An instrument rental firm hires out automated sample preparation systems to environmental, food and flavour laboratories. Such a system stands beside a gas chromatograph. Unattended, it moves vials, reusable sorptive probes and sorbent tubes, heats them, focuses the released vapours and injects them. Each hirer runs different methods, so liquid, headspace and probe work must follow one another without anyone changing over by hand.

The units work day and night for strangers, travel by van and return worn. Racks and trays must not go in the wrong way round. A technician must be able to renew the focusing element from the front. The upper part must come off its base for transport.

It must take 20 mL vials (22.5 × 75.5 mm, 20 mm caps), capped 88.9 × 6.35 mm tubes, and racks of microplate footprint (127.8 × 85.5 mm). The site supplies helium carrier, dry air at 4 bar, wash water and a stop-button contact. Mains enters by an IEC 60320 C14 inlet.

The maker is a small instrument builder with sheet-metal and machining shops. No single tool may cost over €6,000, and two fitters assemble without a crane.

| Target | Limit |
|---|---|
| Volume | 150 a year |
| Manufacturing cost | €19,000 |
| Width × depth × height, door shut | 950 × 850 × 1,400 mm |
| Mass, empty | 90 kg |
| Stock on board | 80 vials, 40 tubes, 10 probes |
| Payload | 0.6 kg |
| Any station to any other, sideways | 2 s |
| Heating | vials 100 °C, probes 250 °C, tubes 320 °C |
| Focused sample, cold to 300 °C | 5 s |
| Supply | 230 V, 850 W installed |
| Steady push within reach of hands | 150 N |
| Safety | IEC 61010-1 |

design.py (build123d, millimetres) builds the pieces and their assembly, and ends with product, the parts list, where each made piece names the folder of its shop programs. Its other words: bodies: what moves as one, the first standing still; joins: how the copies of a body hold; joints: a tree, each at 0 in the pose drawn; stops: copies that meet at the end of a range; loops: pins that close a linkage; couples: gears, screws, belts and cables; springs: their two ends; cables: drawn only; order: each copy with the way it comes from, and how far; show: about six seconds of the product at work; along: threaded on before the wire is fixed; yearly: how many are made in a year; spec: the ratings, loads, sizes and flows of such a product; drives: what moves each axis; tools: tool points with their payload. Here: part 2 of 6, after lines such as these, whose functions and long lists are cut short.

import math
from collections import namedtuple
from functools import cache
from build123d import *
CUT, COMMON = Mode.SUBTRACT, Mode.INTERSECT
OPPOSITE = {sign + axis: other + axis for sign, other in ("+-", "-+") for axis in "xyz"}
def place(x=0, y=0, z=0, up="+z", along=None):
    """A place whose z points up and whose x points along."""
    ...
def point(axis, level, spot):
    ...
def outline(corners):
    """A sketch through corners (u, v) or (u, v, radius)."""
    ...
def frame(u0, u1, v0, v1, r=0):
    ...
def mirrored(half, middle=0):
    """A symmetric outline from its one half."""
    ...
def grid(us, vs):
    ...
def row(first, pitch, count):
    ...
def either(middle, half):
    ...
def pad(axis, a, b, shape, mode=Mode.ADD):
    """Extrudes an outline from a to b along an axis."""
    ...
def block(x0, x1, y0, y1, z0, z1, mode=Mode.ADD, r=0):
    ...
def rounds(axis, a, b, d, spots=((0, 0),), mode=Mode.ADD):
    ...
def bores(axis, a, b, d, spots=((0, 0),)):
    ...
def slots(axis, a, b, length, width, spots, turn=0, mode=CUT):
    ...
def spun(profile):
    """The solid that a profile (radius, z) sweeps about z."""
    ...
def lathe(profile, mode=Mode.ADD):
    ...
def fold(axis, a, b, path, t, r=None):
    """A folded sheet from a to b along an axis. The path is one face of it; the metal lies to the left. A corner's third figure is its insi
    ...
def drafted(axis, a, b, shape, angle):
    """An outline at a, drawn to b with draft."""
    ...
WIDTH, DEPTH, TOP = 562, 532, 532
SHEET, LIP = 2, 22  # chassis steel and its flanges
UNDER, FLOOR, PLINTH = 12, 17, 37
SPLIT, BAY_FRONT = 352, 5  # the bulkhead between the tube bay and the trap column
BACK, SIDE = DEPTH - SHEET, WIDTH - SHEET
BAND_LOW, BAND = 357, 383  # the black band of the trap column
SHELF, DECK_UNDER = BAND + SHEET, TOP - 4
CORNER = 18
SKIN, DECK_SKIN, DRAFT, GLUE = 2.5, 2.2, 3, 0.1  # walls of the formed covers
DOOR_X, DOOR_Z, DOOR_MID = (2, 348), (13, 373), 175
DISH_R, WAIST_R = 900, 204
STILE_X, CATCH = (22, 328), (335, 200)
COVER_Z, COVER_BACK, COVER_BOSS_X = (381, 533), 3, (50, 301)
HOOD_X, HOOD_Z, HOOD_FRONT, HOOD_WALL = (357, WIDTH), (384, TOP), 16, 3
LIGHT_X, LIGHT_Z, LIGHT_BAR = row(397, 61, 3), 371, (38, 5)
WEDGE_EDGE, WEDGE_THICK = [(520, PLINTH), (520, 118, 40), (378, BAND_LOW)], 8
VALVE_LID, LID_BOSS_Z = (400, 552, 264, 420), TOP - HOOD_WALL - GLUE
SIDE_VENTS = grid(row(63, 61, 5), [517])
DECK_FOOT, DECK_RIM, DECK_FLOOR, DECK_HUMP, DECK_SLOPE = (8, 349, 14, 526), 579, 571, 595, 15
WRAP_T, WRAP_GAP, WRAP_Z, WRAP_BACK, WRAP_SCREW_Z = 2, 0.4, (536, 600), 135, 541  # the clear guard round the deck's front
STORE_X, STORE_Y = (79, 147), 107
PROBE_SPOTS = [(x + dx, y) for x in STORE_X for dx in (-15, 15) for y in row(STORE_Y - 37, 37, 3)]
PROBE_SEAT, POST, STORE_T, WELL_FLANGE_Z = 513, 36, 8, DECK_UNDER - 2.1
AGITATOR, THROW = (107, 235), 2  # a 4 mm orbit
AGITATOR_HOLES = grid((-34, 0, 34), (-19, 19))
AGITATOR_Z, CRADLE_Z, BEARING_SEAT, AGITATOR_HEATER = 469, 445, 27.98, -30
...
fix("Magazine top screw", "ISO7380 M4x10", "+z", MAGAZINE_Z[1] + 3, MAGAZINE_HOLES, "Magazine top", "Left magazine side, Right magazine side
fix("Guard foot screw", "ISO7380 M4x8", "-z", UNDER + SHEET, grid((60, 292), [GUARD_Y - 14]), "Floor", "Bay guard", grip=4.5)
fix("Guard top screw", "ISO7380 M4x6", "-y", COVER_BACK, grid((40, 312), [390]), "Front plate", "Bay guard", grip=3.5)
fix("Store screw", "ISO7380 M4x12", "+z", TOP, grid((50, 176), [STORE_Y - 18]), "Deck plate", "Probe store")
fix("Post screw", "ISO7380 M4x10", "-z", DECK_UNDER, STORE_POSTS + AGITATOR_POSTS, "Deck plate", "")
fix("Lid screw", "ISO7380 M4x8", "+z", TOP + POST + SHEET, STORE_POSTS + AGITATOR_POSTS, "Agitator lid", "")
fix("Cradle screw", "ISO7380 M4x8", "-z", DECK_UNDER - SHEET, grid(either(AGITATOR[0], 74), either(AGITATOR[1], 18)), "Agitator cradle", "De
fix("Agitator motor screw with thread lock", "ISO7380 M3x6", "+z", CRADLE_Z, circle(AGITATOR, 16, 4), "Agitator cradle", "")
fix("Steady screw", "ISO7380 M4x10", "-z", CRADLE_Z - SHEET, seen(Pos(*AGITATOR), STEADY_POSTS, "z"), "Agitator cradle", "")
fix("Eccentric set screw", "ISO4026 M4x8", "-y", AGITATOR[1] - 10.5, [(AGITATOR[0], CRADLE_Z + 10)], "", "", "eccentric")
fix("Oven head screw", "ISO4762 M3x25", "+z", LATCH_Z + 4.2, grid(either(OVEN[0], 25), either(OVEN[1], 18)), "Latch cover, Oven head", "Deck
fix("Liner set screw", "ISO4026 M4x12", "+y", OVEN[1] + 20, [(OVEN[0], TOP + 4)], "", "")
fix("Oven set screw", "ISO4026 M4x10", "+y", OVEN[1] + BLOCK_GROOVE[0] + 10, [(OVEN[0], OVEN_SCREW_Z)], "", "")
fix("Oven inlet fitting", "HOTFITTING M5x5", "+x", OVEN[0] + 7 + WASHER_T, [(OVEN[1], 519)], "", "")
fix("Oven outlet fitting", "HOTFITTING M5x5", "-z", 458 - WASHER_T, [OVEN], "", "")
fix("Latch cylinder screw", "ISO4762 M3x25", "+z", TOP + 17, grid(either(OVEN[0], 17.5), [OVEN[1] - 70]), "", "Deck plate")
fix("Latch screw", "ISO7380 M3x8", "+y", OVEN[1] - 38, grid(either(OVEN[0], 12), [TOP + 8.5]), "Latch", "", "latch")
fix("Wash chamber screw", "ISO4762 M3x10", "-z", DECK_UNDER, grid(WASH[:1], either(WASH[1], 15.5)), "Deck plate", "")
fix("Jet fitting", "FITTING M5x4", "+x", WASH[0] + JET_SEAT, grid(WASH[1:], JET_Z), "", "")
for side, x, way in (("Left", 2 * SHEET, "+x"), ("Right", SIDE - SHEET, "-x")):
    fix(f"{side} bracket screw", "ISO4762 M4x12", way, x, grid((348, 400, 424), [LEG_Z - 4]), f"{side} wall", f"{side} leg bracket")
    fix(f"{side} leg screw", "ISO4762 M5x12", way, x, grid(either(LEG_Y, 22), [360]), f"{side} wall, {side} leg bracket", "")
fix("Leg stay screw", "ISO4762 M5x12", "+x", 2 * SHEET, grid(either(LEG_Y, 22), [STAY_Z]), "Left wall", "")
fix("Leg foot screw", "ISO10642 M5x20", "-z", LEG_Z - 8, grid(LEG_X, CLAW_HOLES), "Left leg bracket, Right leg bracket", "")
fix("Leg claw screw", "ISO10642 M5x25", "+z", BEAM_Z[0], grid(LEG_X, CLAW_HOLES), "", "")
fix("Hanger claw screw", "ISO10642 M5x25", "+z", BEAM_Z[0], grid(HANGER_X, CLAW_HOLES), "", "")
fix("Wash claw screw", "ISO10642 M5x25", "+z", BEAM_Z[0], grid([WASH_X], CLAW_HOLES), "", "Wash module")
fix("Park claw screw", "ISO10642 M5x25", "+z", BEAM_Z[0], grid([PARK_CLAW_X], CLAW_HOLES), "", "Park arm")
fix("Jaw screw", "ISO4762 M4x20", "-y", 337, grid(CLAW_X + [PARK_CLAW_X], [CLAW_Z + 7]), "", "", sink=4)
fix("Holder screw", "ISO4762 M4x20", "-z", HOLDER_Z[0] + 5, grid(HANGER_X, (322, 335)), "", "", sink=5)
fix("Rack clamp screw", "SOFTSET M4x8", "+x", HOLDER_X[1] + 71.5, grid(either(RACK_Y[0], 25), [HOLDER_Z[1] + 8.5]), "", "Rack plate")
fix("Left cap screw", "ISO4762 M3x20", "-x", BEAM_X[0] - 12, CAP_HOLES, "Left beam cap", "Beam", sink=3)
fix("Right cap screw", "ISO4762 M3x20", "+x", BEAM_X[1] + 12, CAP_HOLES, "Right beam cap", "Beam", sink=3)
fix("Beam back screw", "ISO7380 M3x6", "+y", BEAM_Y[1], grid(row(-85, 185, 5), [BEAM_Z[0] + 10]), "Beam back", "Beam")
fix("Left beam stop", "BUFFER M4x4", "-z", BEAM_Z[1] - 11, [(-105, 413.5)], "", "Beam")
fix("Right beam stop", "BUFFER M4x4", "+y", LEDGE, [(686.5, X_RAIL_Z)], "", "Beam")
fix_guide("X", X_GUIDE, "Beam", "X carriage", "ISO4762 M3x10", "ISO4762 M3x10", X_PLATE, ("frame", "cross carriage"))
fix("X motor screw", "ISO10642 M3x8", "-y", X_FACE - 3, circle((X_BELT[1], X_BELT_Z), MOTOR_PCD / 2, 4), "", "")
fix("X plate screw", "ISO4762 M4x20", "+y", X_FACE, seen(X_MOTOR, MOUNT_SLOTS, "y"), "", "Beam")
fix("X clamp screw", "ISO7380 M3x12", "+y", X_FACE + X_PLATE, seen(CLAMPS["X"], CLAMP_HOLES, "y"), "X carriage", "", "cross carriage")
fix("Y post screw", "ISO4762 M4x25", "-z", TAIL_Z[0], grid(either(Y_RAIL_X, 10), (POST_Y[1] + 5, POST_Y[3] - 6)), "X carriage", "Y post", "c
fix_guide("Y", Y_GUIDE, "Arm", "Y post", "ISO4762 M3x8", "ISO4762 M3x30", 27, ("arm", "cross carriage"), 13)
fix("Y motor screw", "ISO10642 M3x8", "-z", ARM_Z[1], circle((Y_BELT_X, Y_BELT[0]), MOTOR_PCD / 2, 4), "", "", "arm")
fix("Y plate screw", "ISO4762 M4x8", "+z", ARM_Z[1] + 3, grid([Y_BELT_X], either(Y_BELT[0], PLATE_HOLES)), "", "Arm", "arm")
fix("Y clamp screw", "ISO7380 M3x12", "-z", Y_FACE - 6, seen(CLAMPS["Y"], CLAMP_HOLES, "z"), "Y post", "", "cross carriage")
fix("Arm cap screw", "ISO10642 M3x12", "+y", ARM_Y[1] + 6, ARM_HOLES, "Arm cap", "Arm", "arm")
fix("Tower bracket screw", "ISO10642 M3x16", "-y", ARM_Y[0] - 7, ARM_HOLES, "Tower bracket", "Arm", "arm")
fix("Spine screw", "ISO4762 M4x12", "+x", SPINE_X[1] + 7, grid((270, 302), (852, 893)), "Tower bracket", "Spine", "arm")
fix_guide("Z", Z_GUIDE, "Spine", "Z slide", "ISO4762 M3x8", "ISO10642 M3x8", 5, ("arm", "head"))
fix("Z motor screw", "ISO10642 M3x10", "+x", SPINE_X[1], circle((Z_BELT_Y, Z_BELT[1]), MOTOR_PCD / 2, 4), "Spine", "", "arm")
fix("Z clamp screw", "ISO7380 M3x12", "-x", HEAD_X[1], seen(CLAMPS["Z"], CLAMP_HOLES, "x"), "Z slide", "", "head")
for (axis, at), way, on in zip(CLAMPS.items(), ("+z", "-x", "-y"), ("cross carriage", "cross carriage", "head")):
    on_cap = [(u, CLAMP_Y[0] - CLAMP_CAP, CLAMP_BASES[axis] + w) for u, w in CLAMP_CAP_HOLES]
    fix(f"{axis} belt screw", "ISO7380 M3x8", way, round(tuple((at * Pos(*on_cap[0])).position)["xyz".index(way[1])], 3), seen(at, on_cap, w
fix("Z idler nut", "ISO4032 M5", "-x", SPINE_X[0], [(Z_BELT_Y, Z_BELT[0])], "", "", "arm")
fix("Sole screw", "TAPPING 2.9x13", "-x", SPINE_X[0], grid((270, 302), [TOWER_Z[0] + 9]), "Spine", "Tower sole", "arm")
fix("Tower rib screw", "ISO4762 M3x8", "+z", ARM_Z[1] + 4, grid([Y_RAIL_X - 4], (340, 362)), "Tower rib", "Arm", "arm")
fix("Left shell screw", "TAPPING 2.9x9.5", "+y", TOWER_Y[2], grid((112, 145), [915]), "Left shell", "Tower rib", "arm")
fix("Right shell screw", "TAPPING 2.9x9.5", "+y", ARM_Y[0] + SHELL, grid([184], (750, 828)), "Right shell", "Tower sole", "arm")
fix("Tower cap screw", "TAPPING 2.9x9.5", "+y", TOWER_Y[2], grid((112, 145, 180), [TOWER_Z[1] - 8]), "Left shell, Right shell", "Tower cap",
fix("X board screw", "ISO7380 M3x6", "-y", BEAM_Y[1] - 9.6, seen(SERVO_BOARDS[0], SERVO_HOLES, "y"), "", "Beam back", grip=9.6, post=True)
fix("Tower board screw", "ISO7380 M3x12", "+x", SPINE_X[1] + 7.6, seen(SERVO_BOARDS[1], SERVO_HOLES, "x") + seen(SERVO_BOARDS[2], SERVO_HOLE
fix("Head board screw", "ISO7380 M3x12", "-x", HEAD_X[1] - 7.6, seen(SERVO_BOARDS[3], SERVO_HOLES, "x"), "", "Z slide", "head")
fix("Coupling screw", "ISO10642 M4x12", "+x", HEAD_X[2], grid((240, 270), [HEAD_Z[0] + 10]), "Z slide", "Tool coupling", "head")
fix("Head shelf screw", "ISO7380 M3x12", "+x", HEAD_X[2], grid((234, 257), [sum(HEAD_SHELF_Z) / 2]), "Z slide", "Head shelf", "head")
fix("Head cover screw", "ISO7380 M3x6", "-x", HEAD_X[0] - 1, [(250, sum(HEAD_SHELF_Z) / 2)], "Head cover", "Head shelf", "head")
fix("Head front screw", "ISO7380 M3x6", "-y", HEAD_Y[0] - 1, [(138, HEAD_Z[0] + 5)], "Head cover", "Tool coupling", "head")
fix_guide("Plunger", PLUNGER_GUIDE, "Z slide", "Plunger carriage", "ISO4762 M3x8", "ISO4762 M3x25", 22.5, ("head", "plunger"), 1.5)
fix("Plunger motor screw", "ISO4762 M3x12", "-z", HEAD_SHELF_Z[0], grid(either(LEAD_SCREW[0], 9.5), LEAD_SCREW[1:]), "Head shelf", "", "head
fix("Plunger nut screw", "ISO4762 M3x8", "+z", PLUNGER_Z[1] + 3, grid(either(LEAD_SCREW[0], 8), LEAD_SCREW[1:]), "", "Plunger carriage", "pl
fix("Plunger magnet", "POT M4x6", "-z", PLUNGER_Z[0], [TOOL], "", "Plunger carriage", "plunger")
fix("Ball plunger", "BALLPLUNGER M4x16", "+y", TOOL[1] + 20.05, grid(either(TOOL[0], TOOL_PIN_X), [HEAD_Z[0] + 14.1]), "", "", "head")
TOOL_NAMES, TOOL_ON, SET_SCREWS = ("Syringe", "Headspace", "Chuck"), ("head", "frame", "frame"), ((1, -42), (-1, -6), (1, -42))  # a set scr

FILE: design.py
for name, kind, at, (d, _), on, (s, z) in zip(TOOL_NAMES, ("SOFTSET", "SOFTSET", "ISO4026"), TOOLS, BARRELS, TOOL_ON, SET_SCREWS):
    fix(f"{name} set screw", f"{kind} M4x8", "+y" if s > 0 else "-y", at.position.Y + s * (d / 2 + 8), seen(at, [(0, 0, z)], "y"), "", "", on)
    fix(f"{name} rod screw", "DOGSET M4x12", "-y", at.position.Y - ROD_FLAT - 12.03, seen(at, [(-TOOL_PIN_X, 0, ROD_SCREW_Z)], "y"), "", "", on)

# Groups of one kind that are listed as one piece; every other group is a piece of its own
SHARED = {
    "Floor screw": "Floor screw, Left floor screw", "Front plate screw": "Front plate screw, Guard top screw", "Stand screw": "Stand screw, Guard foot screw",
    "Belt screw": "X belt screw, Y belt screw, Z belt screw", "Shelf screw": "Shelf screw, Exhaust duct screw",
    "Unit screw": "Contactor screw, Water valve screw, Purge valve screw, Filter screw, Trap bracket screw", "Valve set screw": "Valve set screw, Selector set screw", "Column fitting": "Column fitting, Bypass fitting",
    "Station screw": "Tray guide screw, Bridge screw", "Tube oven screw": "Inlet nozzle screw, Outlet nozzle screw, Tube oven screw", "Nozzle fitting": "Inlet nozzle fitting, Outlet nozzle fitting",
    "Lift drive screw": "Lift motor screw, Lift rail screw, Lift nut screw", "Lift plate screw": "Column top screw, Lift slide screw",
    "Head cover screw": "Head cover screw, Head front screw", "Rod screw": "Syringe rod screw, Headspace rod screw, Chuck rod screw",
    "Earth screw": "Floor earth screw, Bulkhead earth screw, Right wall earth screw, Rear panel earth screw", "Panel stud": "Left lower stud, Left upper stud, Right stud, Corner stud",
    "Panel nut": "Left panel nut, Right panel nut", "Supply screw": "24 V supply screw, 36 V supply screw", "Block fitting": "Front block inlet, Front block outlet, Rear block inlet, Rear block outlet",
    "Fitting block screw": "Front block screw, Rear block screw", "Beam cap screw": "Left cap screw, Right cap screw", "Leg screw": "Left leg screw, Right leg screw, Leg stay screw",
    "Leg bracket screw": "Left bracket screw, Right bracket screw", "Claw screw": "Leg claw screw, Hanger claw screw, Wash claw screw, Park claw screw",
    "Belt clamp screw": "X clamp screw, Y clamp screw, Z clamp screw", "Shell screw": "Left shell screw, Right shell screw",
    "Beam stop": "Left beam stop, Right beam stop",
}
PIECE_OF = {name: name for name in FIX} | {name: piece for piece, names in SHARED.items() for name in names.split(", ")}
GROUPS = {piece: [name for name in FIX if PIECE_OF[name] == piece] for piece in PIECE_OF.values()}


def tapped(d, depth):
    """A tapped hole down from z = 0, with its run-out and the drill's point."""
    core, run = (d - PITCH[d]) / 2, 2 * PITCH[d]
    return spun([(0, 0), (d / 2, 0), (d / 2, -depth), (core, -depth), (core, -depth - run), (0, -depth - run - 0.6 * core)])


def drilled(d, depth):
    return spun([(0, 0), (d / 2, 0), (d / 2, -depth), (0, -depth - 0.3 * d)])


def stud(d, length):
    """The profile of a turned thread below z = 0, from its chamfer to its relief."""
    root, relief = round(d / 2 - 0.7 * PITCH[d], 2), max(1, 1.5 * PITCH[d])
    return [(root, -length), (d / 2, d / 2 - root - length), (d / 2, -relief), (root, -relief), (root, 0)]


def passage(d, length, sunk=False, sink=0):
    """A screw's clearance hole, countersunk or counterbored."""
    r = CLEAR[d] / 2
    mouth = [(0, 0), (1.12 * d, 0), (r, r - 1.12 * d)] if sunk else [(0, sink), (HEAD[d] / 2, sink), (HEAD[d] / 2, 0), (r, 0)] if sink else [(0, 0), (r, 0)]
    return spun(mouth + [(r, -length), (0, -length)])


def places(name):
    f = FIX[name]
    return [place(*point(f.way[1], f.level, spot), f.way) for spot in f.spots]


def sink(hole, *at):
    """Cuts a hole at each place."""
    add([p * hole for p in at], mode=CUT)


# Self-clinching nuts and standoffs: thread, the hole that takes them, and the body's diameter and height
CLINCHED = {"Clinch nut M3": (3, 4.2, 6.3, 1.5), "Clinch nut M4": (4, 5.4, 7.9, 2), "Clinch nut M6": (6, 8.7, 11, 4), "Standoff M3": (3, 4.2, 4.2, 8), "Standoff M4": (4, 7.1, 7.1, 8)}
Clinch = namedtuple("Clinch", "kind at way sheet")
CLINCHES = {}
for name, f in FIX.items():
    for k, at in enumerate(places(name) if f.grip else ()):
        kind = f"{'Standoff' if f.post else 'Clinch nut'} M{thread_of(f.kind)[0]:g}"
        number = 1 + sum(c.kind == kind for c in CLINCHES.values())
        CLINCHES[f"{kind}-{number}"] = Clinch(kind, at * place(z=-f.grip, up="+z" if f.post else "-z"), OPPOSITE[f.way], f.into[k // math.ceil(len(f.spots) / len(f.into))])


def holes(piece):
    """Cuts the holes of all fastenings that pass through a piece or screw into it."""
    for name, f in FIX.items():
        if piece in f.through + f.into * (not f.grip):
            (d, length), family = thread_of(f.kind), f.kind.split()[0]
            if piece in f.through:
                hole = drilled(d + 2.2, length) if family == "STUD" else passage(d, length, family == "ISO10642", f.sink)
            else:
                hole = drilled(round(0.78 * d, 1), length + 1.5) if family == "TAPPING" else tapped(d, length + 1)
            sink(hole, *places(name))
    if seats := [c.at * Cylinder(CLINCHED[c.kind][1] / 2, 6, mode=Mode.PRIVATE) for c in CLINCHES.values() if c.sheet == piece]:
        add(seats, mode=CUT)


# ---------------------------------------------------------------- cabinet
def make_floor():
    with BuildPart() as part:
        pad("z", UNDER + SHEET, FLOOR, [(7, 8, 2), (SIDE - 5, 8, 14), (SIDE - 5, BACK - 3, 2), (7, BACK - 3, 2)])
        slots("z", UNDER, FLOOR, 120, 8, grid([428], row(19, 11.5, 6)))  # air inlets for the trap's fan and for the supplies
        slots("z", UNDER, FLOOR, 75, 8, grid([422.5], row(125, 14, 6)))
        holes("Floor")
    return part.part


def make_left_wall():
    with BuildPart() as part:
        fold("y", BAY_FRONT + 4, BACK - 4, [(SHEET + LIP, DECK_UNDER), (SHEET, DECK_UNDER), (SHEET, UNDER), (SHEET + LIP, UNDER)], SHEET)
        fold("z", FLOOR + 1, DECK_UNDER - 4, [(SHEET + LIP, BACK), (SHEET, BACK), (SHEET, BAY_FRONT), (SHEET + LIP, BAY_FRONT)], SHEET)
        slots("x", SHEET, 2 * SHEET, 45, 3, SIDE_VENTS)
        holes("Left wall")
    return part.part


def make_bulkhead():
    with BuildPart() as part:
        fold("y", BAY_FRONT + 4, BACK - 4, [(SPLIT - LIP, FLOOR), (SPLIT, FLOOR), (SPLIT, DECK_UNDER), (SPLIT - LIP, DECK_UNDER)], SHEET)
        fold("z", FLOOR + 4, DECK_UNDER - 4, [(SPLIT - LIP, BAY_FRONT), (SPLIT, BAY_FRONT), (SPLIT, BACK), (SPLIT - LIP, BACK)], SHEET)
        for window in (frame(60, 330, GUARD_Z + 4, 350, 12), frame(250, 320, 402, 445, 12)):  # ways for cables and gas lines, above the bay guard
            pad("x", SPLIT - SHEET, SPLIT, window, CUT)
        holes("Bulkhead")
    return part.part


def make_right_wall():
    with BuildPart() as part:
        fold("z", UNDER, BAND, [(SPLIT, 24), (SPLIT, 0), (SIDE, 0, CORNER - SHEET), (SIDE, BACK), (SIDE - LIP, BACK)], SHEET)
        for z in (UNDER, BAND - 4):
            block(SIDE - LIP, SIDE, 22, BACK, z, z + 4, CUT)
        block(SPLIT, SPLIT + 6, 0, 24, UNDER, FLOOR + 1, CUT)
        fold("y", 25, BACK - 4, [(SIDE - LIP, UNDER), (SIDE, UNDER), (SIDE, BAND), (SIDE - LIP, BAND)], SHEET)
        slots("x", SIDE - SHEET, SIDE, 10, 3, [(23.5, UNDER + 2), (23.5, BAND - 2)], 90)  # bend reliefs
        slots("y", 0, SHEET, LIGHT_BAR[0] + 0.4, LIGHT_BAR[1] + 0.4, grid(LIGHT_X, [LIGHT_Z]))
        bores("x", SIDE - SHEET, SIDE, PLUG_BUSH_D, [GANTRY_WAY])  # the gantry's cable
        holes("Right wall")
    return part.part


def make_rear_panel():
    with BuildPart() as part:
        pad("y", BACK, DEPTH, [(SHEET, UNDER, 2), (SIDE, UNDER, 2), (SIDE, BAND), (SIDE - 2, BAND), (SIDE - 2, DECK_UNDER, 7), (SHEET, DECK_UNDER, 2)])
        slots("y", BACK, DEPTH, 60, 5, grid(row(60, 12, 20), (120, 400)), 90)
        slots("y", BACK, DEPTH, 40, 5, [(x + dx, z) for x, z in REAR_FANS for dx in row(-16, 8, 5)], 90)
        slots("y", BACK, DEPTH, 46, 8, grid(row(TRAP_X - 52.5, 10.5, 11), [357]), 90)  # the mouth of the exhaust duct
        pad("y", BACK, DEPTH, frame(*either(INLET_AT[0], 14.3), *either(INLET_AT[1], 24.3), 1), CUT)  # IEC 60320 C14 inlet with switch
        for x, z in SOCKETS:  # D-sub, shell size E, mounted from behind
            pad("y", BACK, DEPTH, frame(*either(x, 9.9), *either(z, 5.7), 1), CUT)
        slots("y", BACK, DEPTH, 28.4, CLEAR[3], SOCKETS)
        bores("y", BACK, DEPTH, 11, [(REAR_PORTS[0] + dx, REAR_PORTS[1]) for dx in PORTS])
        bores("y", BACK, DEPTH, 12.5, [(TRAP_X, 415), WATER_VALVE])
        bores("y", BACK, DEPTH, 17, [DRAIN_WAY])
        holes("Rear panel")
    return part.part


def make_front_plate():
    with BuildPart() as part:
        pad("y", COVER_BACK, BAY_FRONT, frame(SHEET, SPLIT - 1, DOOR_Z[1] + 1, DECK_UNDER, 2))
        holes("Front plate")
    return part.part


def make_trap_shelf():
    with BuildPart() as part:
        fold("y", 26, BACK - 4, [(SIDE - 4, SHELF), (SPLIT, SHELF), (SPLIT, SHELF - 24)], SHEET)
        fold("x", SPLIT + 24, SIDE - 26, [(60, SHELF), (20, SHELF), (20, SHELF - 24)], SHEET)
        slots("z", BAND, SHELF, 12, 3, [(SPLIT + 22.5, 24), (SIDE - 24.5, 24)], 90)
        block(*either(TRAP_X, 54), *either(SINK_Y, 61), BAND, SHELF, CUT, 2)
        block(364, 386, 195, 248, BAND, SHELF, CUT, 8)
        bores("z", BAND, SHELF, 8, [SPLIT_WAY])
        bores("z", BAND, SHELF, 6.4, grid(either(sum(HOOD_X) / 2, 92), [34]))
        holes("Trap shelf")
    return part.part


def make_deck_plate():
    with BuildPart() as part:
        block(SHEET, SPLIT, BAY_FRONT, DEPTH, DECK_UNDER, TOP, r=2)
        block(*either(AGITATOR[0], 59), *either(AGITATOR[1], 42), DECK_UNDER, TOP, CUT, 8)
        bores("z", DECK_UNDER, TOP, 10, PROBE_SPOTS)
        bores("z", DECK_UNDER, TOP, 22.6, [WASH])
        bores("z", DECK_UNDER, TOP, 20, [OVEN, (OVEN[0] + 40, OVEN[1] - 100)])
        bores("z", DECK_UNDER, TOP, 12.1, DECK_BOSSES)
        holes("Deck plate")
    return part.part


def side_panel(x, corners):
    with BuildPart() as part:
        pad("x", x, x + SHEET, corners)
    return part.part


def make_left_lower_panel():
    return side_panel(0, [(82, PLINTH, 1), (DEPTH, PLINTH, 1), (DEPTH, 298, 1), (187, 298, 18), (82, 110, 30)])


def make_left_upper_panel():
    return side_panel(0, [(6, PLINTH, 1), (49, PLINTH, 1), (49, 120, 30), (197, 375, 45), (DEPTH, 375, 1), (DEPTH, 496, 1), (6, 496, 1)])


def make_right_panel():
    return side_panel(SIDE, [(80, PLINTH, 1), (DEPTH, PLINTH, 1), (DEPTH, 304, 1), (194, 304, 18), (80, 110, 30)])


def make_corner_panel():
    with BuildPart() as part:
        fold("z", PLINTH, BAND_LOW, [(381, -SHEET), (WIDTH, -SHEET, CORNER), (WIDTH, 180)], SHEET)
        pad("y", -SHEET, 0, [(370, PLINTH), *WEDGE_EDGE, (370, BAND_LOW)], CUT)
        pad("x", SIDE, WIDTH, [(190, PLINTH), (46, PLINTH), (46, 122, 30), (183, BAND_LOW), (190, BAND_LOW)], CUT)
    return part.part


def make_wedge():
    with BuildPart() as part:
        with BuildSketch() as face:
            add(outline([(362, PLINTH, 3), (*WEDGE_EDGE[0], 3), WEDGE_EDGE[1], (*WEDGE_EDGE[2], 6), (362, BAND_LOW, 6)]))
            offset(amount=-0.5)
        pad("y", -WEDGE_THICK, 0, face.sketch)
        chamfer(part.faces().sort_by(Axis.Y)[0].edges(), 2)
        sink(drilled(4, 5), *[place(x, 0, z, "+y") for x, z in FIX["Wedge screw"].spots])  # for brass inserts
    return part.part


def make_light_bar():
    with BuildPart() as part:
        slots("z", -SHEET, 0.5, *LIGHT_BAR, [(0, 0)], mode=Mode.ADD)
        slots("z", -8, -SHEET, LIGHT_BAR[0] + 4, LIGHT_BAR[1] + 4, [(0, 0)], mode=Mode.ADD)  # light pipe
    return part.part


def inward(corners, inset):
    with BuildSketch() as sketch:
        add(outline(corners))
        if inset:
            offset(amount=-inset)
    return sketch.sketch


def crowned(corners, back, edge, crown, heights, r, inset):
    """A cover's body: drafted sides from its rim at y = back, and a front that bulges from y = edge to y = crown."""
    half, rise = (heights[1] - heights[0]) / 2, edge - crown
    radius = (half**2 + rise**2) / (2 * rise)
    with BuildPart() as part:
        add(drafted("y", back, crown - 2, inward(corners, inset), DRAFT))
        rounds("x", -10, WIDTH + 10, 2 * (radius - inset), [(crown + radius, heights[0] + half)], COMMON)
        fillet(max((f for f in part.faces() if f.normal_at().Y < -0.8), key=lambda f: f.area).edges(), r - inset)
    return part.part


@cache
def front_cover_body(inset=0):
    low, high = COVER_Z
    return crowned(mirrored([(1, high, 14), (1, low, 14), (92, low, 13), (104, 424, 20)], 175.5), COVER_BACK, -31, -45, COVER_Z, 9, inset)


@cache
def nose_body(inset=0):
    return crowned(frame(*HOOD_X, *HOOD_Z, 13), HOOD_FRONT, -1, -15, HOOD_Z, 10, inset)


@cache
def door_body(inset=0):
    """The door: a dished front over a flat foot band, and a waisted panel standing out between two creases."""
    low, high = DOOR_Z
    t = inset
    with BuildPart() as part:
        add(drafted("y", 0, -40, inward(frame(*DOOR_X, *DOOR_Z, 12), inset), DRAFT))
        pad("x", 0, SPLIT, [(1, low - 5), (t - 23, low - 5), (t - 23, 62 - 0.3 * t, 14 - t), (t - 15, 77 - 0.3 * t, 14 + t), (t - 15, 268, DISH_R + t), (t - 33, high + 5), (1, high + 5)], COMMON)
        fillet([e for e in part.edges() if e.bounding_box().max.Y < -5 and (e.bounding_box().size.X < 300 or not low + 10 < e.center().Z < high - 10)], 8 - t)
        with BuildPart(mode=Mode.PRIVATE) as panel:
            pad("x", *either(DOOR_MID, 135), [(-8, 70), (t - 14, 70), (t - 21, 170, 900 - t), (t - 21, 262, 700 + t), (t - 29, high - 12), (-8, high - 12)])
            crease = spun([(0, 0), (WAIST_R - 21 + 1.4 * t, 0), (WAIST_R + 19 + 1.4 * t, 40), (0, 40)])
            sink(crease, *[place(x, 0, 215, "-y") for x in either(DOOR_MID, WAIST_R + 48)])
        add(panel.part)
    return part.part


def hollowed(body, rim):
    """The skin of a cover; its trimmed rim stands just clear of what lies behind."""
    with BuildPart() as part:
        add(body())
        add(body(SKIN), mode=CUT)
        block(0, WIDTH + 1, rim - GLUE, rim + 1, 0, TOP + 5, CUT)
    return part.part


def dimples(middle, along, across_):
    """The grip: a lens-shaped field of dots."""
    return [(middle[0] + a * along[0] + b * across_[0], middle[1] + a * along[1] + b * across_[1]) for b in range(-2, 3) for a in row(abs(b) - 6, 2, 7 - abs(b))]


def make_front_cover():
    return hollowed(front_cover_body, COVER_BACK)


def make_trap_nose():
    return hollowed(nose_body, HOOD_FRONT)


def make_door():
    with BuildPart() as part:
        add(hollowed(door_body, 0))
        spots = [place(x, -15.1 - max(0, z - 195) ** 2 / (2 * DISH_R), z, "-y") for x, z in dimples((310, 202), (0, 8), (9, 0))]
        sink(drilled(2.5, 1.2), *[at * Pos(0, 0, 0.4) for at in spots])
    return part.part


def make_cover_boss():  # bonded inside the front cover
    with BuildPart() as part:
        pad("y", -50, COVER_BACK, frame(*either(COVER_BOSS_X[0], 6), *either(sum(COVER_Z) / 2, 28), 5))
        add(front_cover_body(SKIN + GLUE), mode=COMMON)
        pad("x", 0, SPLIT, frame(-34, -5, *either(sum(COVER_Z) / 2, 15), 4), CUT)
        sink(drilled(2.7, 14.5), *places("Front cover screw")[:2])
    return part.part


def door_stile(x):  # bonded inside the door
    with BuildPart() as part:
        block(x - 13, x + 13, -40, 0, DOOR_Z[0] + 16, DOOR_Z[1] - 5)
        add(door_body(SKIN + GLUE), mode=COMMON)
        pad("y", -9, 0, frame(x - 10, x + 10, 100, 185, 3), CUT)
        pad("y", -9, 0, frame(x - 10, x + 10, 215, 335, 3), CUT)
    return part.part


def make_hinge_stile():
    with BuildPart() as part:
        add(door_stile(STILE_X[0]))
        holes("Hinge stile")
    return part.part

def make_catch_stile():
    with BuildPart() as part:
        add(door_stile(STILE_X[1]))
        bores("y", -3, 0, 8.2, [CATCH])
    return part.part


def make_trap_hood():
    (left, right), (low, high) = HOOD_X, HOOD_Z
    with BuildPart() as part:
        fold("y", HOOD_FRONT, BACK, [(right, low), (right, high), (left, high), (left, low + 2)], HOOD_WALL, 10)
        sink(drilled(3, 0.4), *[place(x, y, high) for x, y in dimples((512, 196), (0, 8), (12, 0))])
        block(VALVE_LID[0] + 26, VALVE_LID[1] - 26, VALVE_LID[2] + 12, VALVE_LID[3] - 12, high - HOOD_WALL, high, CUT, 10)
        pad("x", left, left + HOOD_WALL, [(250, low), (320, low), (320, 445, 10), (250, 445, 10)], CUT)
        holes("Trap hood")
    return part.part


def hood_rib(y0, y1):  # bonded inside the trap hood
    x0, x1, top = HOOD_X[0] + HOOD_WALL + GLUE, HOOD_X[1] - HOOD_WALL - GLUE, TOP - HOOD_WALL - GLUE
    with BuildPart() as part:
        pad("y", y0, y1, [(x0, SHELF), (x0 + 14, SHELF), (x0 + 14, top - 8, 6), (x1 - 14, top - 8, 6), (x1 - 14, SHELF), (x1, SHELF), (x1, top, 10), (x0, top, 10)])
    return part.part


def make_front_rib():
    with BuildPart() as part:
        add(hood_rib(RIB_FRONT, 40))
        bores("y", RIB_FRONT, RIB_FRONT + 3, 6.2, NOSE_MAGNETS)
        pad("y", RIB_FRONT, HOOD_FRONT + 0.5, outline(frame(SPLIT, WIDTH, BAND, TOP)) - inward(frame(*HOOD_X, *HOOD_Z, 13), SKIN + 0.55), CUT)  # the tongue for the nose
        rounds("z", BAND, SHELF, 6, grid(either(sum(HOOD_X) / 2, 92), [34]))
    return part.part


def make_nose_boss():  # bonded inside the trap nose, which pulls off its magnets when the trap is to be changed
    x, z = NOSE_MAGNETS[0][0], sum(HOOD_Z) / 2
    with BuildPart() as part:
        pad("y", -20, RIB_FRONT, frame(*either(x, 5), *either(z, 24), 4))
        add(nose_body(SKIN + GLUE), mode=COMMON)
        bores("y", RIB_FRONT - 3, RIB_FRONT, 6.2, NOSE_MAGNETS[:2])
    return part.part


def make_rear_rib():
    with BuildPart() as part:
        add(hood_rib(BACK - 16, BACK))
        holes("Rear rib")
    return part.part


def make_valve_lid():
    x0, x1, y0, y1 = VALVE_LID
    with BuildPart() as part:
        block(x0, x1, y0, y1, TOP, TOP + 25, r=22)
        fillet(part.faces().sort_by(Axis.Z)[-1].edges(), 3)
        block(x0 + 2.5, x1 - 2.5, y0 + 2.5, y1 - 2.5, TOP, TOP + 22.5, CUT, 19.5)
        rounds("z", TOP, TOP + 23, 10, FIX["Valve lid screw"].spots)
        holes("Valve lid")
    return part.part


def make_lid_boss():  # bonded under the trap hood, with a brass insert
    with BuildPart() as part:
        lathe(frame(2, 7, -8, 0))
    return part.part


@cache
def deck_body():
    """The deck: sloping walls, a sunken floor inside a rim, and a hump at the rear."""
    with BuildPart() as part:
        add(drafted("z", TOP, DECK_HUMP, frame(*DECK_FOOT, 24), DECK_SLOPE))
        pad("x", 0, SPLIT, [(0, DECK_RIM), (312, DECK_RIM), (318, DECK_HUMP), (0, DECK_HUMP)], CUT)
        add(drafted("z", DECK_RIM, DECK_FLOOR, frame(34, 323, 40, 302, 12), 30), mode=CUT)
        fillet([e for e in part.edges() if e.bounding_box().min.Z > DECK_FLOOR - 1 and e.bounding_box().size.Z < 0.1 or e.bounding_box().min.Z > DECK_RIM - 1], 4)
    return part.part


@cache
def deck_room():
    with BuildPart() as part:
        add(deck_body())
        offset(amount=-DECK_SKIN, openings=part.faces().sort_by(Axis.Z)[0])
    return part.part


def wrap_places(out):
    """The guard's five screws, so far out from the deck's sloping front."""
    return [Pos(x, DECK_FOOT[2], TOP) * Rot(90 - DECK_SLOPE, 0, 0) * Pos(0, WRAP_SCREW_Z - TOP, out) for x in row(sum(DECK_FOOT[:2]) / 2 - 140, 70, 5)]


def make_deck():
    with BuildPart() as part:
        add(deck_room())
        low, high = DECK_FLOOR - 4, DECK_FLOOR + 1
        block(STORE_X[0] - 35, STORE_X[1] + 35, *either(STORE_Y, 58), low, high, CUT, 6)
        block(*either(AGITATOR[0], 63), *either(AGITATOR[1], 57), low, high, CUT, 6)
        bores("z", low, high, 40, [WASH])
        bores("z", low, high, 44, [OVEN])
        block(0, SPLIT, 0, DEPTH, TOP, TOP + GLUE, CUT)
        sink(passage(3, 4), *wrap_places(0))
    return part.part


def make_deck_boss():  # bonded under the deck; its split spigot snaps through the deck plate
    height, under = DECK_FLOOR - DECK_SKIN - GLUE - TOP, DECK_UNDER - TOP
    with BuildPart() as part:
        lathe([(0, under - 6), (5, under - 6), (6.5, under - 1.4), (6.5, under - 0.6), (5.85, under), (5.85, 0), (7, 0), (7, height - 6), (10, height - 3), (10, height), (0, height)])
        slots("y", -7, 7, 36, 4.5, [(0, 0)], 90)
        for s in (-1, 1):
            block(-7, 7, *sorted((3.5 * s, 7 * s)), under - 6, 0, CUT)
    return part.part


def make_deck_guard():
    """Lies on the deck's sloping front, and is bent round its two corners."""
    (x0, x1, y0, y1), (low, high), gap = DECK_FOOT, WRAP_Z, WRAP_GAP / math.cos(math.radians(DECK_SLOPE))
    with BuildPart(mode=Mode.PRIVATE) as former:
        add(drafted("z", TOP, high + 5, frame(x0 - gap, x1 + gap, y0 - gap, y1), DECK_SLOPE))
        fillet([e for e in former.edges() if e.bounding_box().size.Z > 1 and e.center().Y < WRAP_BACK], 10)
        pad("x", 0, SPLIT, [(0, low), (WRAP_BACK, low), (WRAP_BACK, DECK_RIM + 3), (70, high, 30), (0, high)], COMMON)
    with BuildPart() as part:
        add(Solid.thicken(Shell([f for f in former.faces() if abs(f.normal_at().Z - 0.3) < 0.1]), WRAP_T))
        sink(passage(3, 4), *wrap_places(WRAP_T + 1))
    return part.part


# ---------------------------------------------------------------- trap column
def make_gas_bracket():
    with BuildPart() as part:
        fold("x", 385, 540, [(90, 175), (90, FLOOR), (115, FLOOR)], SHEET)
        pad("y", 90, 90 + SHEET, [(440, 175), (440, 85, 10), (540, 85), (540, 175)], CUT)
        bores("y", 90, 90 + SHEET, 11, [(FRONT_PORTS[0] + dx, FRONT_PORTS[1]) for dx in PORTS])
        holes("Gas bracket")
    return part.part


def make_fitting_block():
    with BuildPart() as part:
        block(-36, 36, -8, 8, -20, 0)
        bores("z", -20, 0, 5, grid(PORTS, [0]))
        sink(tapped(4, 8), Pos(-29, 0), Pos(29, 0))
    return part.part


def make_fan_bracket():
    with BuildPart() as part:
        fold("x", *either(TRAP_X, 62), [(70, FAN_AT[1] - 74), (70, BAND), (44, BAND)], SHEET)
        bores("y", 68, 70, 110, [FAN_AT])
        holes("Fan bracket")
    return part.part


def make_fan_duct():
    """Takes all of the fan's air, and leads it through the fins into the exhaust duct."""
    low, floor, top = FAN_AT[1] - 58, FIN_TIPS - 1, BAND - 2.5
    with BuildPart() as part:
        pad("x", *either(TRAP_X, DUCT_W), [(70, low - 2), (77, low - 2, 4), (121, floor - 2, 12), (DUCT_END, floor - 2), (DUCT_END, top), (70, top)])
        pad("x", *either(TRAP_X, DUCT_W - 2), [(70, low), (76, low, 2), (120, floor, 14), (DUCT_END, floor), (DUCT_END, top), (70, top)], CUT)
        for x, z in FIX["Duct screw"].spots:
            pad("y", 70, 81, [(x - 5, low - 1), (x - 5, z - 5, 4), (x + 5, z - 5, 4), (x + 5, low - 1)])
        holes("Fan duct")
    return part.part


def make_exhaust_duct():
    """Hangs under the shelf, and leads the heat sink's air out through the rear panel."""
    (left, right), flange = either(TRAP_X, DUCT_W + 0.5), 16.5
    with BuildPart() as part:
        fold("y", DUCT_END - 4, BACK - 1, [(right + flange, BAND), (right, BAND), (right, EXHAUST_Z), (left, EXHAUST_Z), (left, BAND), (left - flange, BAND)], 1)
        holes("Exhaust duct")
    return part.part


def make_heat_sink():
    fins = [c for x in row(TRAP_X - 52, 8, 14) for c in ((x - 1.3, SHELF, 0.6), (x - 0.8, FIN_TIPS, 0.6), (x + 0.8, FIN_TIPS, 0.6), (x + 1.3, SHELF, 0.6))]
    with BuildPart() as part:
        pad("y", *either(SINK_Y, 60), [(TRAP_X - 67, SINK_TOP, 1), (TRAP_X - 67, SHELF, 1), *fins, (TRAP_X + 67, SHELF, 1), (TRAP_X + 67, SINK_TOP, 1)])
        holes("Heat sink")
    return part.part


def make_trap_block():
    """A millimetre of dry air all round the heater lets the bed reach 300 C in four seconds while the block stays cold, and cools it again in three minutes."""
    with BuildPart() as part:
        block(*either(TRAP_X, 17), *either(COLD_Y, 32), SINK_TOP + 4, SINK_TOP + 16)
        bores("y", *either(COLD_Y, 32), TRAP_BORE, [(TRAP_X, TRAP_Z)])
        holes("Trap block")
    return part.part


def make_cold_box():
    """The valve's hot gland reaches in through its rear bush, to 2 short of the heater, so that the sample meets no cold length."""
    w, l, h = COLD_BOX
    with BuildPart() as part:
        block(*either(TRAP_X, w), *either(COLD_Y, l), SINK_TOP, SINK_TOP + h, r=6)
        slots("z", SINK_TOP, SINK_TOP + 4, 84, 12, [(TRAP_X, COLD_Y)], mode=Mode.ADD)
        block(*either(TRAP_X, w - 3), *either(COLD_Y, l - 3), SINK_TOP, SINK_TOP + h - 3, CUT, 3)
        bores("y", *either(COLD_Y, l), 12.2, [(TRAP_X, TRAP_Z)])
        bores("y", COLD_Y - l, COLD_Y - l + 5, 5, grid(either(TRAP_X, 21), [SINK_TOP + 8]))  # leads and dry air
        holes("Cold box")
    return part.part


def make_valve_block():
    """The selector lets one of the two inlets through to the valve and shuts the other."""
    low = SHELF + 10
    with BuildPart() as part:
        block(*VALVE_BLOCK_X, *either(VALVE_Y, 22), low, low + 50)
        bores("z", low, low + 50, 16, grid((SELECTOR_X, TRAP_X), [VALVE_Y]))
        sink(drilled(6.1, 42), place(TRAP_X - 14, VALVE_Y + 14, low + 50))
        for name in ("Trap fitting", "Split fitting", "Column fitting", "Bypass fitting"):
            sink(drilled(2, 18), *places(name))
        for at, depth in zip(places("Sample fitting"), (10, 30)):  # the upper drilling runs on from the selector to the valve
            sink(drilled(2.5, depth), at)
        sink(drilled(4, 16), *[at * Pos(0, 0, 2) for at in places("Valve set screw") + places("Selector set screw")])
        holes("Valve block")
    return part.part


def make_trap_bracket():
    """Holds the front union on the trap against the gas pressure."""
    face = TRAP_Y[0] - 14
    with BuildPart() as part:
        fold("x", *either(TRAP_X, 15), [(30, SHELF), (face, SHELF), (face, TRAP_Z + 9)], SHEET)
        bores("y", face - SHEET, face, 6.3, [(TRAP_X, TRAP_Z)])
        holes("Trap bracket")
    return part.part


# ---------------------------------------------------------------- tube module
def make_bay_guard():
    """Shuts the loading bay off from the heaters behind it and the wiring above it."""
    left, right, t = 2 * SHEET + 0.5, SPLIT - SHEET - 0.5, 1.5
    with BuildPart() as part:
        fold("x", left, right, [(GUARD_Y - 23, FLOOR), (GUARD_Y, FLOOR), (GUARD_Y, GUARD_Z), (BAY_FRONT + t, GUARD_Z), (BAY_FRONT + t, 398)], t)
        for x0, x1 in ((left, SHEET + LIP + 2), (SPLIT - LIP - 3, right)):  # round the walls' flanges
            block(x0, x1, 0, 12, GUARD_Z - 5, 398, CUT)
            block(x0, x1, GUARD_Y - 23, GUARD_Y, FLOOR, FLOOR + 7, CUT)
        pad("y", GUARD_Y - t, GUARD_Y, frame(*either(TUBE_X, RUNNER_W + 1.5), STATION_Z + TRAY_Z[0] - 1.5, STATION_Z + TRAY_Z[1] + 1.5, 1), CUT)
        bores("y", GUARD_Y - t, GUARD_Y, BUSH_D, GUARD_WAYS)
        holes("Bay guard")
    return part.part


def make_lift_column():
    with BuildPart() as part:
        block(*COLUMN_X, *COLUMN_Y, FLOOR, COLUMN_TOP)
        holes("Lift column")
    return part.part


def make_lift_motor_plate():
    with BuildPart() as part:
        block(*either(LIFT_SCREW[0], 22), LIFT_SCREW[1] - 22, COLUMN_Y[1] + 1, COLUMN_TOP, COLUMN_TOP + 4, r=3)
        bores("z", COLUMN_TOP, COLUMN_TOP + 4, 22.3, [LIFT_SCREW])  # NEMA 17 pilot
        holes("Lift motor plate")
    return part.part


def make_lift_slide():
    with BuildPart() as part:
        pad("x", LIFT_FACE, MAGAZINE_X[0], frame(*either(LIFT_GUIDE.line, 31), 100, 181, 3))
        holes("Lift slide")
    return part.part


def magazine_plate(name, z0, z1):
    block(*MAGAZINE_X, *either(MAGAZINE_MID, 88), z0, z1, r=3)
    block(*either(TUBE_X, 42), *either(MAGAZINE_MID, 62), z0, z1, CUT, 10)
    holes(name)


def make_magazine_base():
    """Its ear rides on the lift's nut."""
    z0, z1 = MAGAZINE_Z[0] - 6, MAGAZINE_Z[0]
    with BuildPart() as part:
        block(LIFT_SCREW[0] - 15, MAGAZINE_X[0] + 10, *either(LIFT_SCREW[1], 14), z0, z1, r=5)
        bores("z", z0, z1, 10.4, [LIFT_SCREW])
        magazine_plate("Magazine base", z0, z1)
    return part.part


def make_magazine_top():
    with BuildPart() as part:
        magazine_plate("Magazine top", MAGAZINE_Z[1], MAGAZINE_Z[1] + 3)
    return part.part


def magazine_side(side, s):
    """A groove for each tray's runner, flared at both ends."""
    (y0, y1), inner = MAGAZINE_Y, TUBE_X + s * {"Left": TRAY_W, "Right": MAGAZINE_W}[side]
    with BuildPart() as part:
        block(*sorted((inner, MAGAZINE_X[s > 0])), y0, y1, *MAGAZINE_Z)
        for z in TUBE_Z:
            low, high = z + TRAY_Z[0], z + TRAY_Z[0] + RUNNER_H[side] + TRAY_PLAY
            pad("x", inner, TUBE_X + s * (RUNNER_W + TRAY_PLAY), mirrored([(y0, low - 2), (y0, high + 2), (y0 + 8, high)], MAGAZINE_MID) + [(y1 - 8, low), (y0 + 8, low)], CUT)
        holes(f"{side} magazine side")
    return part.part


def make_left_magazine_side():
    with BuildPart() as part:
        add(magazine_side("Left", -1))
        bores("x", MAGAZINE_X[0], TUBE_X - TRAY_W, 6.1, grid([DETENT_Y], [z + DETENT_Z for z in TUBE_Z]))  # a pair of magnets keeps each tray home, against this side
    return part.part


def make_right_magazine_side():
    return magazine_side("Right", 1)


def make_tube_tray():
    """About its middle, at the height of the tubes. Each cap lies in a pocket whose lip passes a nozzle, but not the cap."""
    half, (low, high), spots = MAGAZINE_Y[1] - MAGAZINE_MID, TRAY_Z, [y - MAGAZINE_MID for y in TUBE_Y]
    tapered = lambda w: mirrored([(w - 3, -half), (w, 8 - half), (w, half - 8), (w - 3, half)])
    with BuildPart() as part:
        pad("z", low, high, tapered(TRAY_W))
        for side, s in (("Left", -1), ("Right", 1)):
            pad("z", low, low + RUNNER_H[side], [(0, -half), *[(s * x, y) for x, y in tapered(RUNNER_W)[:4]], (0, half)])
        pad("z", low, low + 6, mirrored([(30, 1 - half), (30, -half), (24, -half, 4.2), (24, -half - 15, 6)]))  # the handle
        slots("z", low, high, 32, 7, [(0, -half - 7)])
        block(-32, 32, 12 - half, half - 12, low, high, CUT, 4.2)
        for y in spots:
            block(*either(0, CAPPED / 2 + 1.5), *either(y, 4.7), -4.5, high, CUT, 2.1)
            block(-TRAY_W, TRAY_W, *either(y, 3.5), -3.5, high, CUT)
        sink(drilled(6.1, 6), place(-TRAY_W, DETENT_Y - MAGAZINE_MID, DETENT_Z, "-x"))
        block(-24, 24, half - STRIKER_T, half + 8, low, high, CUT, 3.2)
        sink(tapped(3, 6), *[place(x, half - STRIKER_T, STRIKER_Z, "+y") for x in STRIKER_X])
    return part.part


def make_tray_striker():
    """About its tray's middle. It covers both poles of the draw magnet."""
    face = MAGAZINE_Y[1] - MAGAZINE_MID
    with BuildPart() as part:
        pad("y", face - STRIKER_T, face, frame(-20, 20, *TRAY_Z, 1))
        sink(passage(3, STRIKER_T, True), *[place(x, face, STRIKER_Z, "+y") for x in STRIKER_X])
    return part.part


def make_tube_stand():
    with BuildPart() as part:
        fold("y", *STAND_Y, [(23, FLOOR), (42, FLOOR), (42, STAND_Z - SHEET), (310, STAND_Z - SHEET), (310, FLOOR), (329, FLOOR)], SHEET)
        block(*either(TUBE_SCREW[0], 15), DRAW_PLATE_Y[0] - 5, TUBE_MOTOR_Y - 8, STAND_Z - SHEET, STAND_Z, CUT, 4)
        pad("x", 30, 320, frame(290, 460, 45, 110, 15), CUT)
        holes("Tube stand")
    return part.part

def make_tray_guide():
    """About the station's middle; a runner lies in its rebate, which is flared at both ends."""
    half, (inner, outer), floor, wall = (TRAY_GUIDE_Y[1] - TRAY_GUIDE_Y[0]) / 2, TRAY_GUIDE_W, STATION_Z + TRAY_Z[0], RUNNER_W + TRAY_PLAY
    with BuildPart() as part:
        block(inner, outer, -half, half, STAND_Z, floor + 6)
        pad("z", floor, floor + 6, [(inner, -half), (wall + 1.5, -half), (wall, 8 - half), (wall, half - 8), (wall + 1.5, half), (inner, half)], CUT)
        sink(tapped(4, 9), *[place((inner + outer) / 2, y - sum(TRAY_GUIDE_Y) / 2, STAND_Z, "-z") for x, y in FIX["Tray guide screw"].spots[:3]])
    return part.part


def make_tray_carriage():
    with BuildPart() as part:
        block(*either(TUBE_X, 32), *either(TUBE_GUIDE.blocks[0], MGN12.block_l / 2), TUBE_FACE, TUBE_FACE + 8)
        holes("Tray carriage")
    return part.part


def make_draw_plate():
    """Carries the draw magnet and reaches down to the nut. At home it screens the oven from the guard's slot."""
    (x, z), (left, right), low, top = TUBE_SCREW, either(TUBE_X, TRAY_GUIDE_W[0] - 2), TUBE_FACE - 2, STATION_Z + 2.5
    with BuildPart() as part:
        pad("y", *DRAW_PLATE_Y, [(left, top, 2), (left, low, 2), (x - 12, low, 2), (x - 12, z - 16, 6), (x + 12, z - 16, 6), (x + 12, low, 2), (right, low, 2), (right, top, 2)])
        bores("y", *DRAW_PLATE_Y, 10.4, [TUBE_SCREW])
        pad("y", *DRAW_PLATE_Y, frame(*either(TUBE_X, 8), STAND_Z, TUBE_FACE + 1, 2), CUT)  # passes over the rail and its stop pin
        holes("Draw plate")
    return part.part


def make_tube_motor_bracket():
    face = TUBE_MOTOR_Y - SHEET
    with BuildPart() as part:
        fold("x", *either(TUBE_SCREW[0], 23), [(face + 27, STAND_Z - SHEET), (face, STAND_Z - SHEET), (face, TUBE_SCREW[1] - 23)], SHEET)
        bores("y", face, TUBE_MOTOR_Y, 23, [TUBE_SCREW])  # NEMA 17 pilot
        holes("Tube motor bracket")
    return part.part


def make_bridge():
    """Carries all three cylinders, so that the two nozzles push against each other through it alone."""
    reach = TUBE_X + CLAMP_FACE + 42
    with BuildPart() as part:
        pad("y", *BRIDGE_Y, mirrored([(reach, STAND_Z, 2), (reach, STATION_Z + 26, 6), (TUBE_X + 24, STATION_Z + OVEN_FACE + 34, 6)], TUBE_X))
        pad("y", *BRIDGE_Y, frame(*either(TUBE_X, 95), STAND_Z - 10, STATION_Z + 32, 8), CUT)
        holes("Bridge")
    return part.part


def make_tube_oven():
    """A saddle that comes down over one tube and lies on its bed; z points at the tube."""
    d, centre = OVEN_GROOVE
    with BuildPart() as part:
        pad("x", -28, 28, [(-6, 0), (13, 0), (13, 12), (6, 12), (6, centre + 4), (-6, centre + 4)])
        slots("x", -28, 28, 20 + d, d, [(0, centre + 10)], 90)
        sink(passage(3, 10, sink=8), *[Pos(x, y, 10) for x, y in PLATE_SPOTS])
        sink(drilled(6.1, 48), place(28, 7.5, 6, "+x"))
    return part.part


def make_nozzle_block():
    """z points at the tube. The outlet's block takes a heater."""
    with BuildPart() as part:
        block(-20, 20, -18, 10, 0, 14)
        sink(passage(3, 10, sink=4), *[Pos(x, y, 10) for x, y in PLATE_SPOTS])
        sink(tapped(5, 5.5), Pos(0, 0, 14))
        for hole in (tapped(5, 5), drilled(2, 10)):
            sink(hole, place(0, 10, 7, "+y"))
        bores("x", -20, 20, 6.1, [(-12, 7)])
    return part.part


def make_nozzle():
    """Its flange tightens on a sealing washer. The O-ring snaps over its flared tip, which meets a tube's cap when the ring is squeezed by 23%."""
    with BuildPart() as part:
        lathe([(0.8, -5.5), *stud(5, 5.5), (4.5, 0), (4.5, 3), (3.25, 3), (3.25, NOZZLE_SHOULDER), (1.55, NOZZLE_SHOULDER), (1.55, NOZZLE_L - 0.4), (1.8, NOZZLE_L), (0.8, NOZZLE_L)])
        for s in (-1, 1):
            block(-5, 5, *sorted((4 * s, 5 * s)), 0, 3, CUT)
    return part.part


# ---------------------------------------------------------------- stations in the deck
def make_probe_store():
    """Holds the twelve wells up against the deck plate."""
    low = DECK_UNDER - STORE_T
    with BuildPart() as part:
        block(44, 182, *either(STORE_Y, 46), low, DECK_UNDER, r=6)
        bores("z", low, DECK_UNDER, 12.2, PROBE_SPOTS)
        bores("z", WELL_FLANGE_Z, DECK_UNDER, 15.5, PROBE_SPOTS)
        block(*either(sum(STORE_X) / 2, 7), *either(STORE_Y, 39), low, DECK_UNDER, CUT, 6.5)
        holes("Probe store")
    return part.part


def make_probe_well():
    """z = 0 is the seat for a probe's collar. An O-ring seals on the shank and shuts the sorbent in."""
    flange = WELL_FLANGE_Z - PROBE_SEAT
    with BuildPart() as part:
        lathe([(0, -76), (4, -76), (4.5, -75.5), (4.5, -9.5), (6, -8), (6, flange), (7.5, flange), (7.5, flange + 2), (4.5, flange + 2), (4.5, 0), (0, 0)])
        sink(drilled(OVEN_BORE, 71), Pos())
        bores("z", *SEAL_GROOVE[1:], SEAL_GROOVE[0])
    return part.part


def make_store_lid():
    with BuildPart() as part:
        block(-32.5, 32.5, -56, 56, 0, SHEET, r=4)
        bores("z", 0, SHEET, 9, [(x - STORE_X[0], y - STORE_Y) for x, y in PROBE_SPOTS[:6]])
        bores("z", 0, SHEET, 7, [ADAPTOR_PARK])
        bores("z", 0, SHEET, CLEAR[4], [(x - STORE_X[0], y - STORE_Y) for x, y in STORE_POSTS[:2]])
    return part.part


COLLAR = [(4, 0), (4, 2), (2.7, 2), (2.7, 5.5), (4, 5.5), (4, 7.5)]  # the two shoulders that the oven latch slides between


def knob(top):
    """The grooved head that the probe chuck takes."""
    return [(2.5, top - 9), (4, top - 7.5), (4, top - 6.5), (2.5, top - 5), (2.5, top - 3.5), (4, top - 2), (4, top - 0.8), (3.2, top)]


def make_probe_stem():
    """z = 0 is the underside of the collar."""
    with BuildPart() as part:
        lathe([(0, 0), *COLLAR, (2.5, 7.5), (2.5, 49), (2.3, 49), (2.3, 59), (2.5, 59), *knob(84.5), (0, 84.5)])
        sink(tapped(3, 8), place(up="-z"))  # solid above its thread
    return part.part


def make_probe_tip():
    with BuildPart() as part:
        lathe([(0, 6), *[(r, -z) for r, z in stud(3, 6)], (3.2, 0), (3.2, -10), (1.5, -17), (1.5, -46), (1.1, -46), (1.1, -66), (1.5, -66), (1.5, -67), (0.15, -71.5), (0, -71.5)])
    return part.part


def make_agitator_block():
    """Its wells take the vials up to their caps, so that headspace and septum are as warm as the liquid."""
    a, b, r, height = AGITATOR_BLOCK
    with BuildPart() as part:
        block(-a, a, -b, b, 0, height, r=r)
        bores("z", WELL_FLOOR, height, VIAL_HOLE, AGITATOR_HOLES)
        bores("z", WELL_FLOOR + 2, height, 20, grid((-17, 17), [0]))  # they lighten it
        bores("z", 0, 16, BEARING_SEAT)  # two 6001 bearings, N7 with retaining compound
        bores("z", 16, 18, 23)
        sink(drilled(5 - PIN_GRIP, 7), *[place(x, y, 0, "-z") for x, y in STEADY_PINS])
        sink(drilled(6.1, 42), place(AGITATOR_HEATER, -b, 10, "-y"))
    return part.part


def make_agitator_jacket():
    a, b, r = (size + GLUE for size in AGITATOR_BLOCK[:3])
    with BuildPart() as part:
        fold("z", WELL_FLOOR - 4, AGITATOR_BLOCK[3], [(0.25, b), (a, b), (a, -b), (-a, -b), (-a, b), (-0.25, b)], JACKET_T, r)
    return part.part


def make_steady_slide():
    """An Oldham cross: it runs along x on two posts, and the block runs along y in it, so that every well makes the same round orbit."""
    a, b, r, _ = AGITATOR_BLOCK
    with BuildPart() as part:
        block(-a, a, -b, b, 0, STEADY_T, r=r)
        bores("z", 0, STEADY_T, 30)
        for spots, turn in ((STEADY_POSTS, 0), (STEADY_PINS, 90)):
            slots("z", 0, STEADY_T, 6.5 + 2 * THROW, 5.1, spots, turn)
    return part.part


def make_steady_post():
    """The slide lies on its shoulder."""
    seat = STEADY_Z - CRADLE_Z
    with BuildPart() as part:
        lathe([(0, 0), (5, 0), (5, seat), (2.5, seat), (2.5, seat + 3.4), (2.2, seat + 3.7), (0, seat + 3.7)])
        sink(tapped(4, 9), place(up="-z"))
    return part.part


def make_agitator_lid():
    """Vials pass it where the block is parked. Half a turn on, it holds them down while a probe or the magnet lets go."""
    with BuildPart() as part:
        block(*either(AGITATOR[0], 61), *either(AGITATOR[1], 55), TOP + POST, TOP + POST + SHEET, r=4)
        spots = [(BLOCK_AT[0] + x, BLOCK_AT[1] + y) for x, y in AGITATOR_HOLES]
        bores("z", TOP + POST, DECK_FLOOR, 24, spots)
        slots("z", TOP + POST, DECK_FLOOR, 24, 9, [(x, y + math.copysign(12, y - AGITATOR[1])) for x, y in spots], 90)
        holes("Agitator lid")
    return part.part


def make_agitator_cradle():
    x, low = AGITATOR[0], CRADLE_Z - SHEET
    with BuildPart() as part:
        fold("y", *either(AGITATOR[1], 30), [(x - 82, DECK_UNDER - SHEET), (x - 62, DECK_UNDER - SHEET), (x - 62, low), (x + 62, low), (x + 62, DECK_UNDER - SHEET), (x + 82, DECK_UNDER - SHEET)], SHEET)
        bores("z", low, CRADLE_Z, 14, [AGITATOR])
        holes("Agitator cradle")
    return part.part


def make_eccentric():
    """About its crank pin, 12 m5; z = 0 is the shoulder under the bearings."""
    with BuildPart() as part:
        lathe([(0, -21), (11.5, -21), (12, -20.5), (12, -3), (8, -3), (8, 0), (6.005, 0), (6.005, 15.5), (5.5, 16), (0, 16)])
        sink(drilled(6, 16), place(THROW, 0, -21, "-z"))
        bores("y", -12, 0, 4, [(THROW, CRADLE_Z + 10 - AGITATOR_Z)])
    return part.part


def make_oven_head():
    with BuildPart() as part:
        block(*either(OVEN[0], 30), *either(OVEN[1], 24), TOP, LATCH_Z + 2.2, r=3)
        block(*either(OVEN[0], 20.2), *either(OVEN[1], 24), LATCH_Z - 0.1, LATCH_Z + 2.2, CUT)
        bores("z", TOP, LATCH_Z, 16.1, [OVEN])
        bores("z", OVEN_SEAT - 4, LATCH_Z, 20.5, [OVEN])
        bores("y", OVEN[1], OVEN[1] + 24, 4, [(OVEN[0], TOP + 4)])
        holes("Oven head")
    return part.part
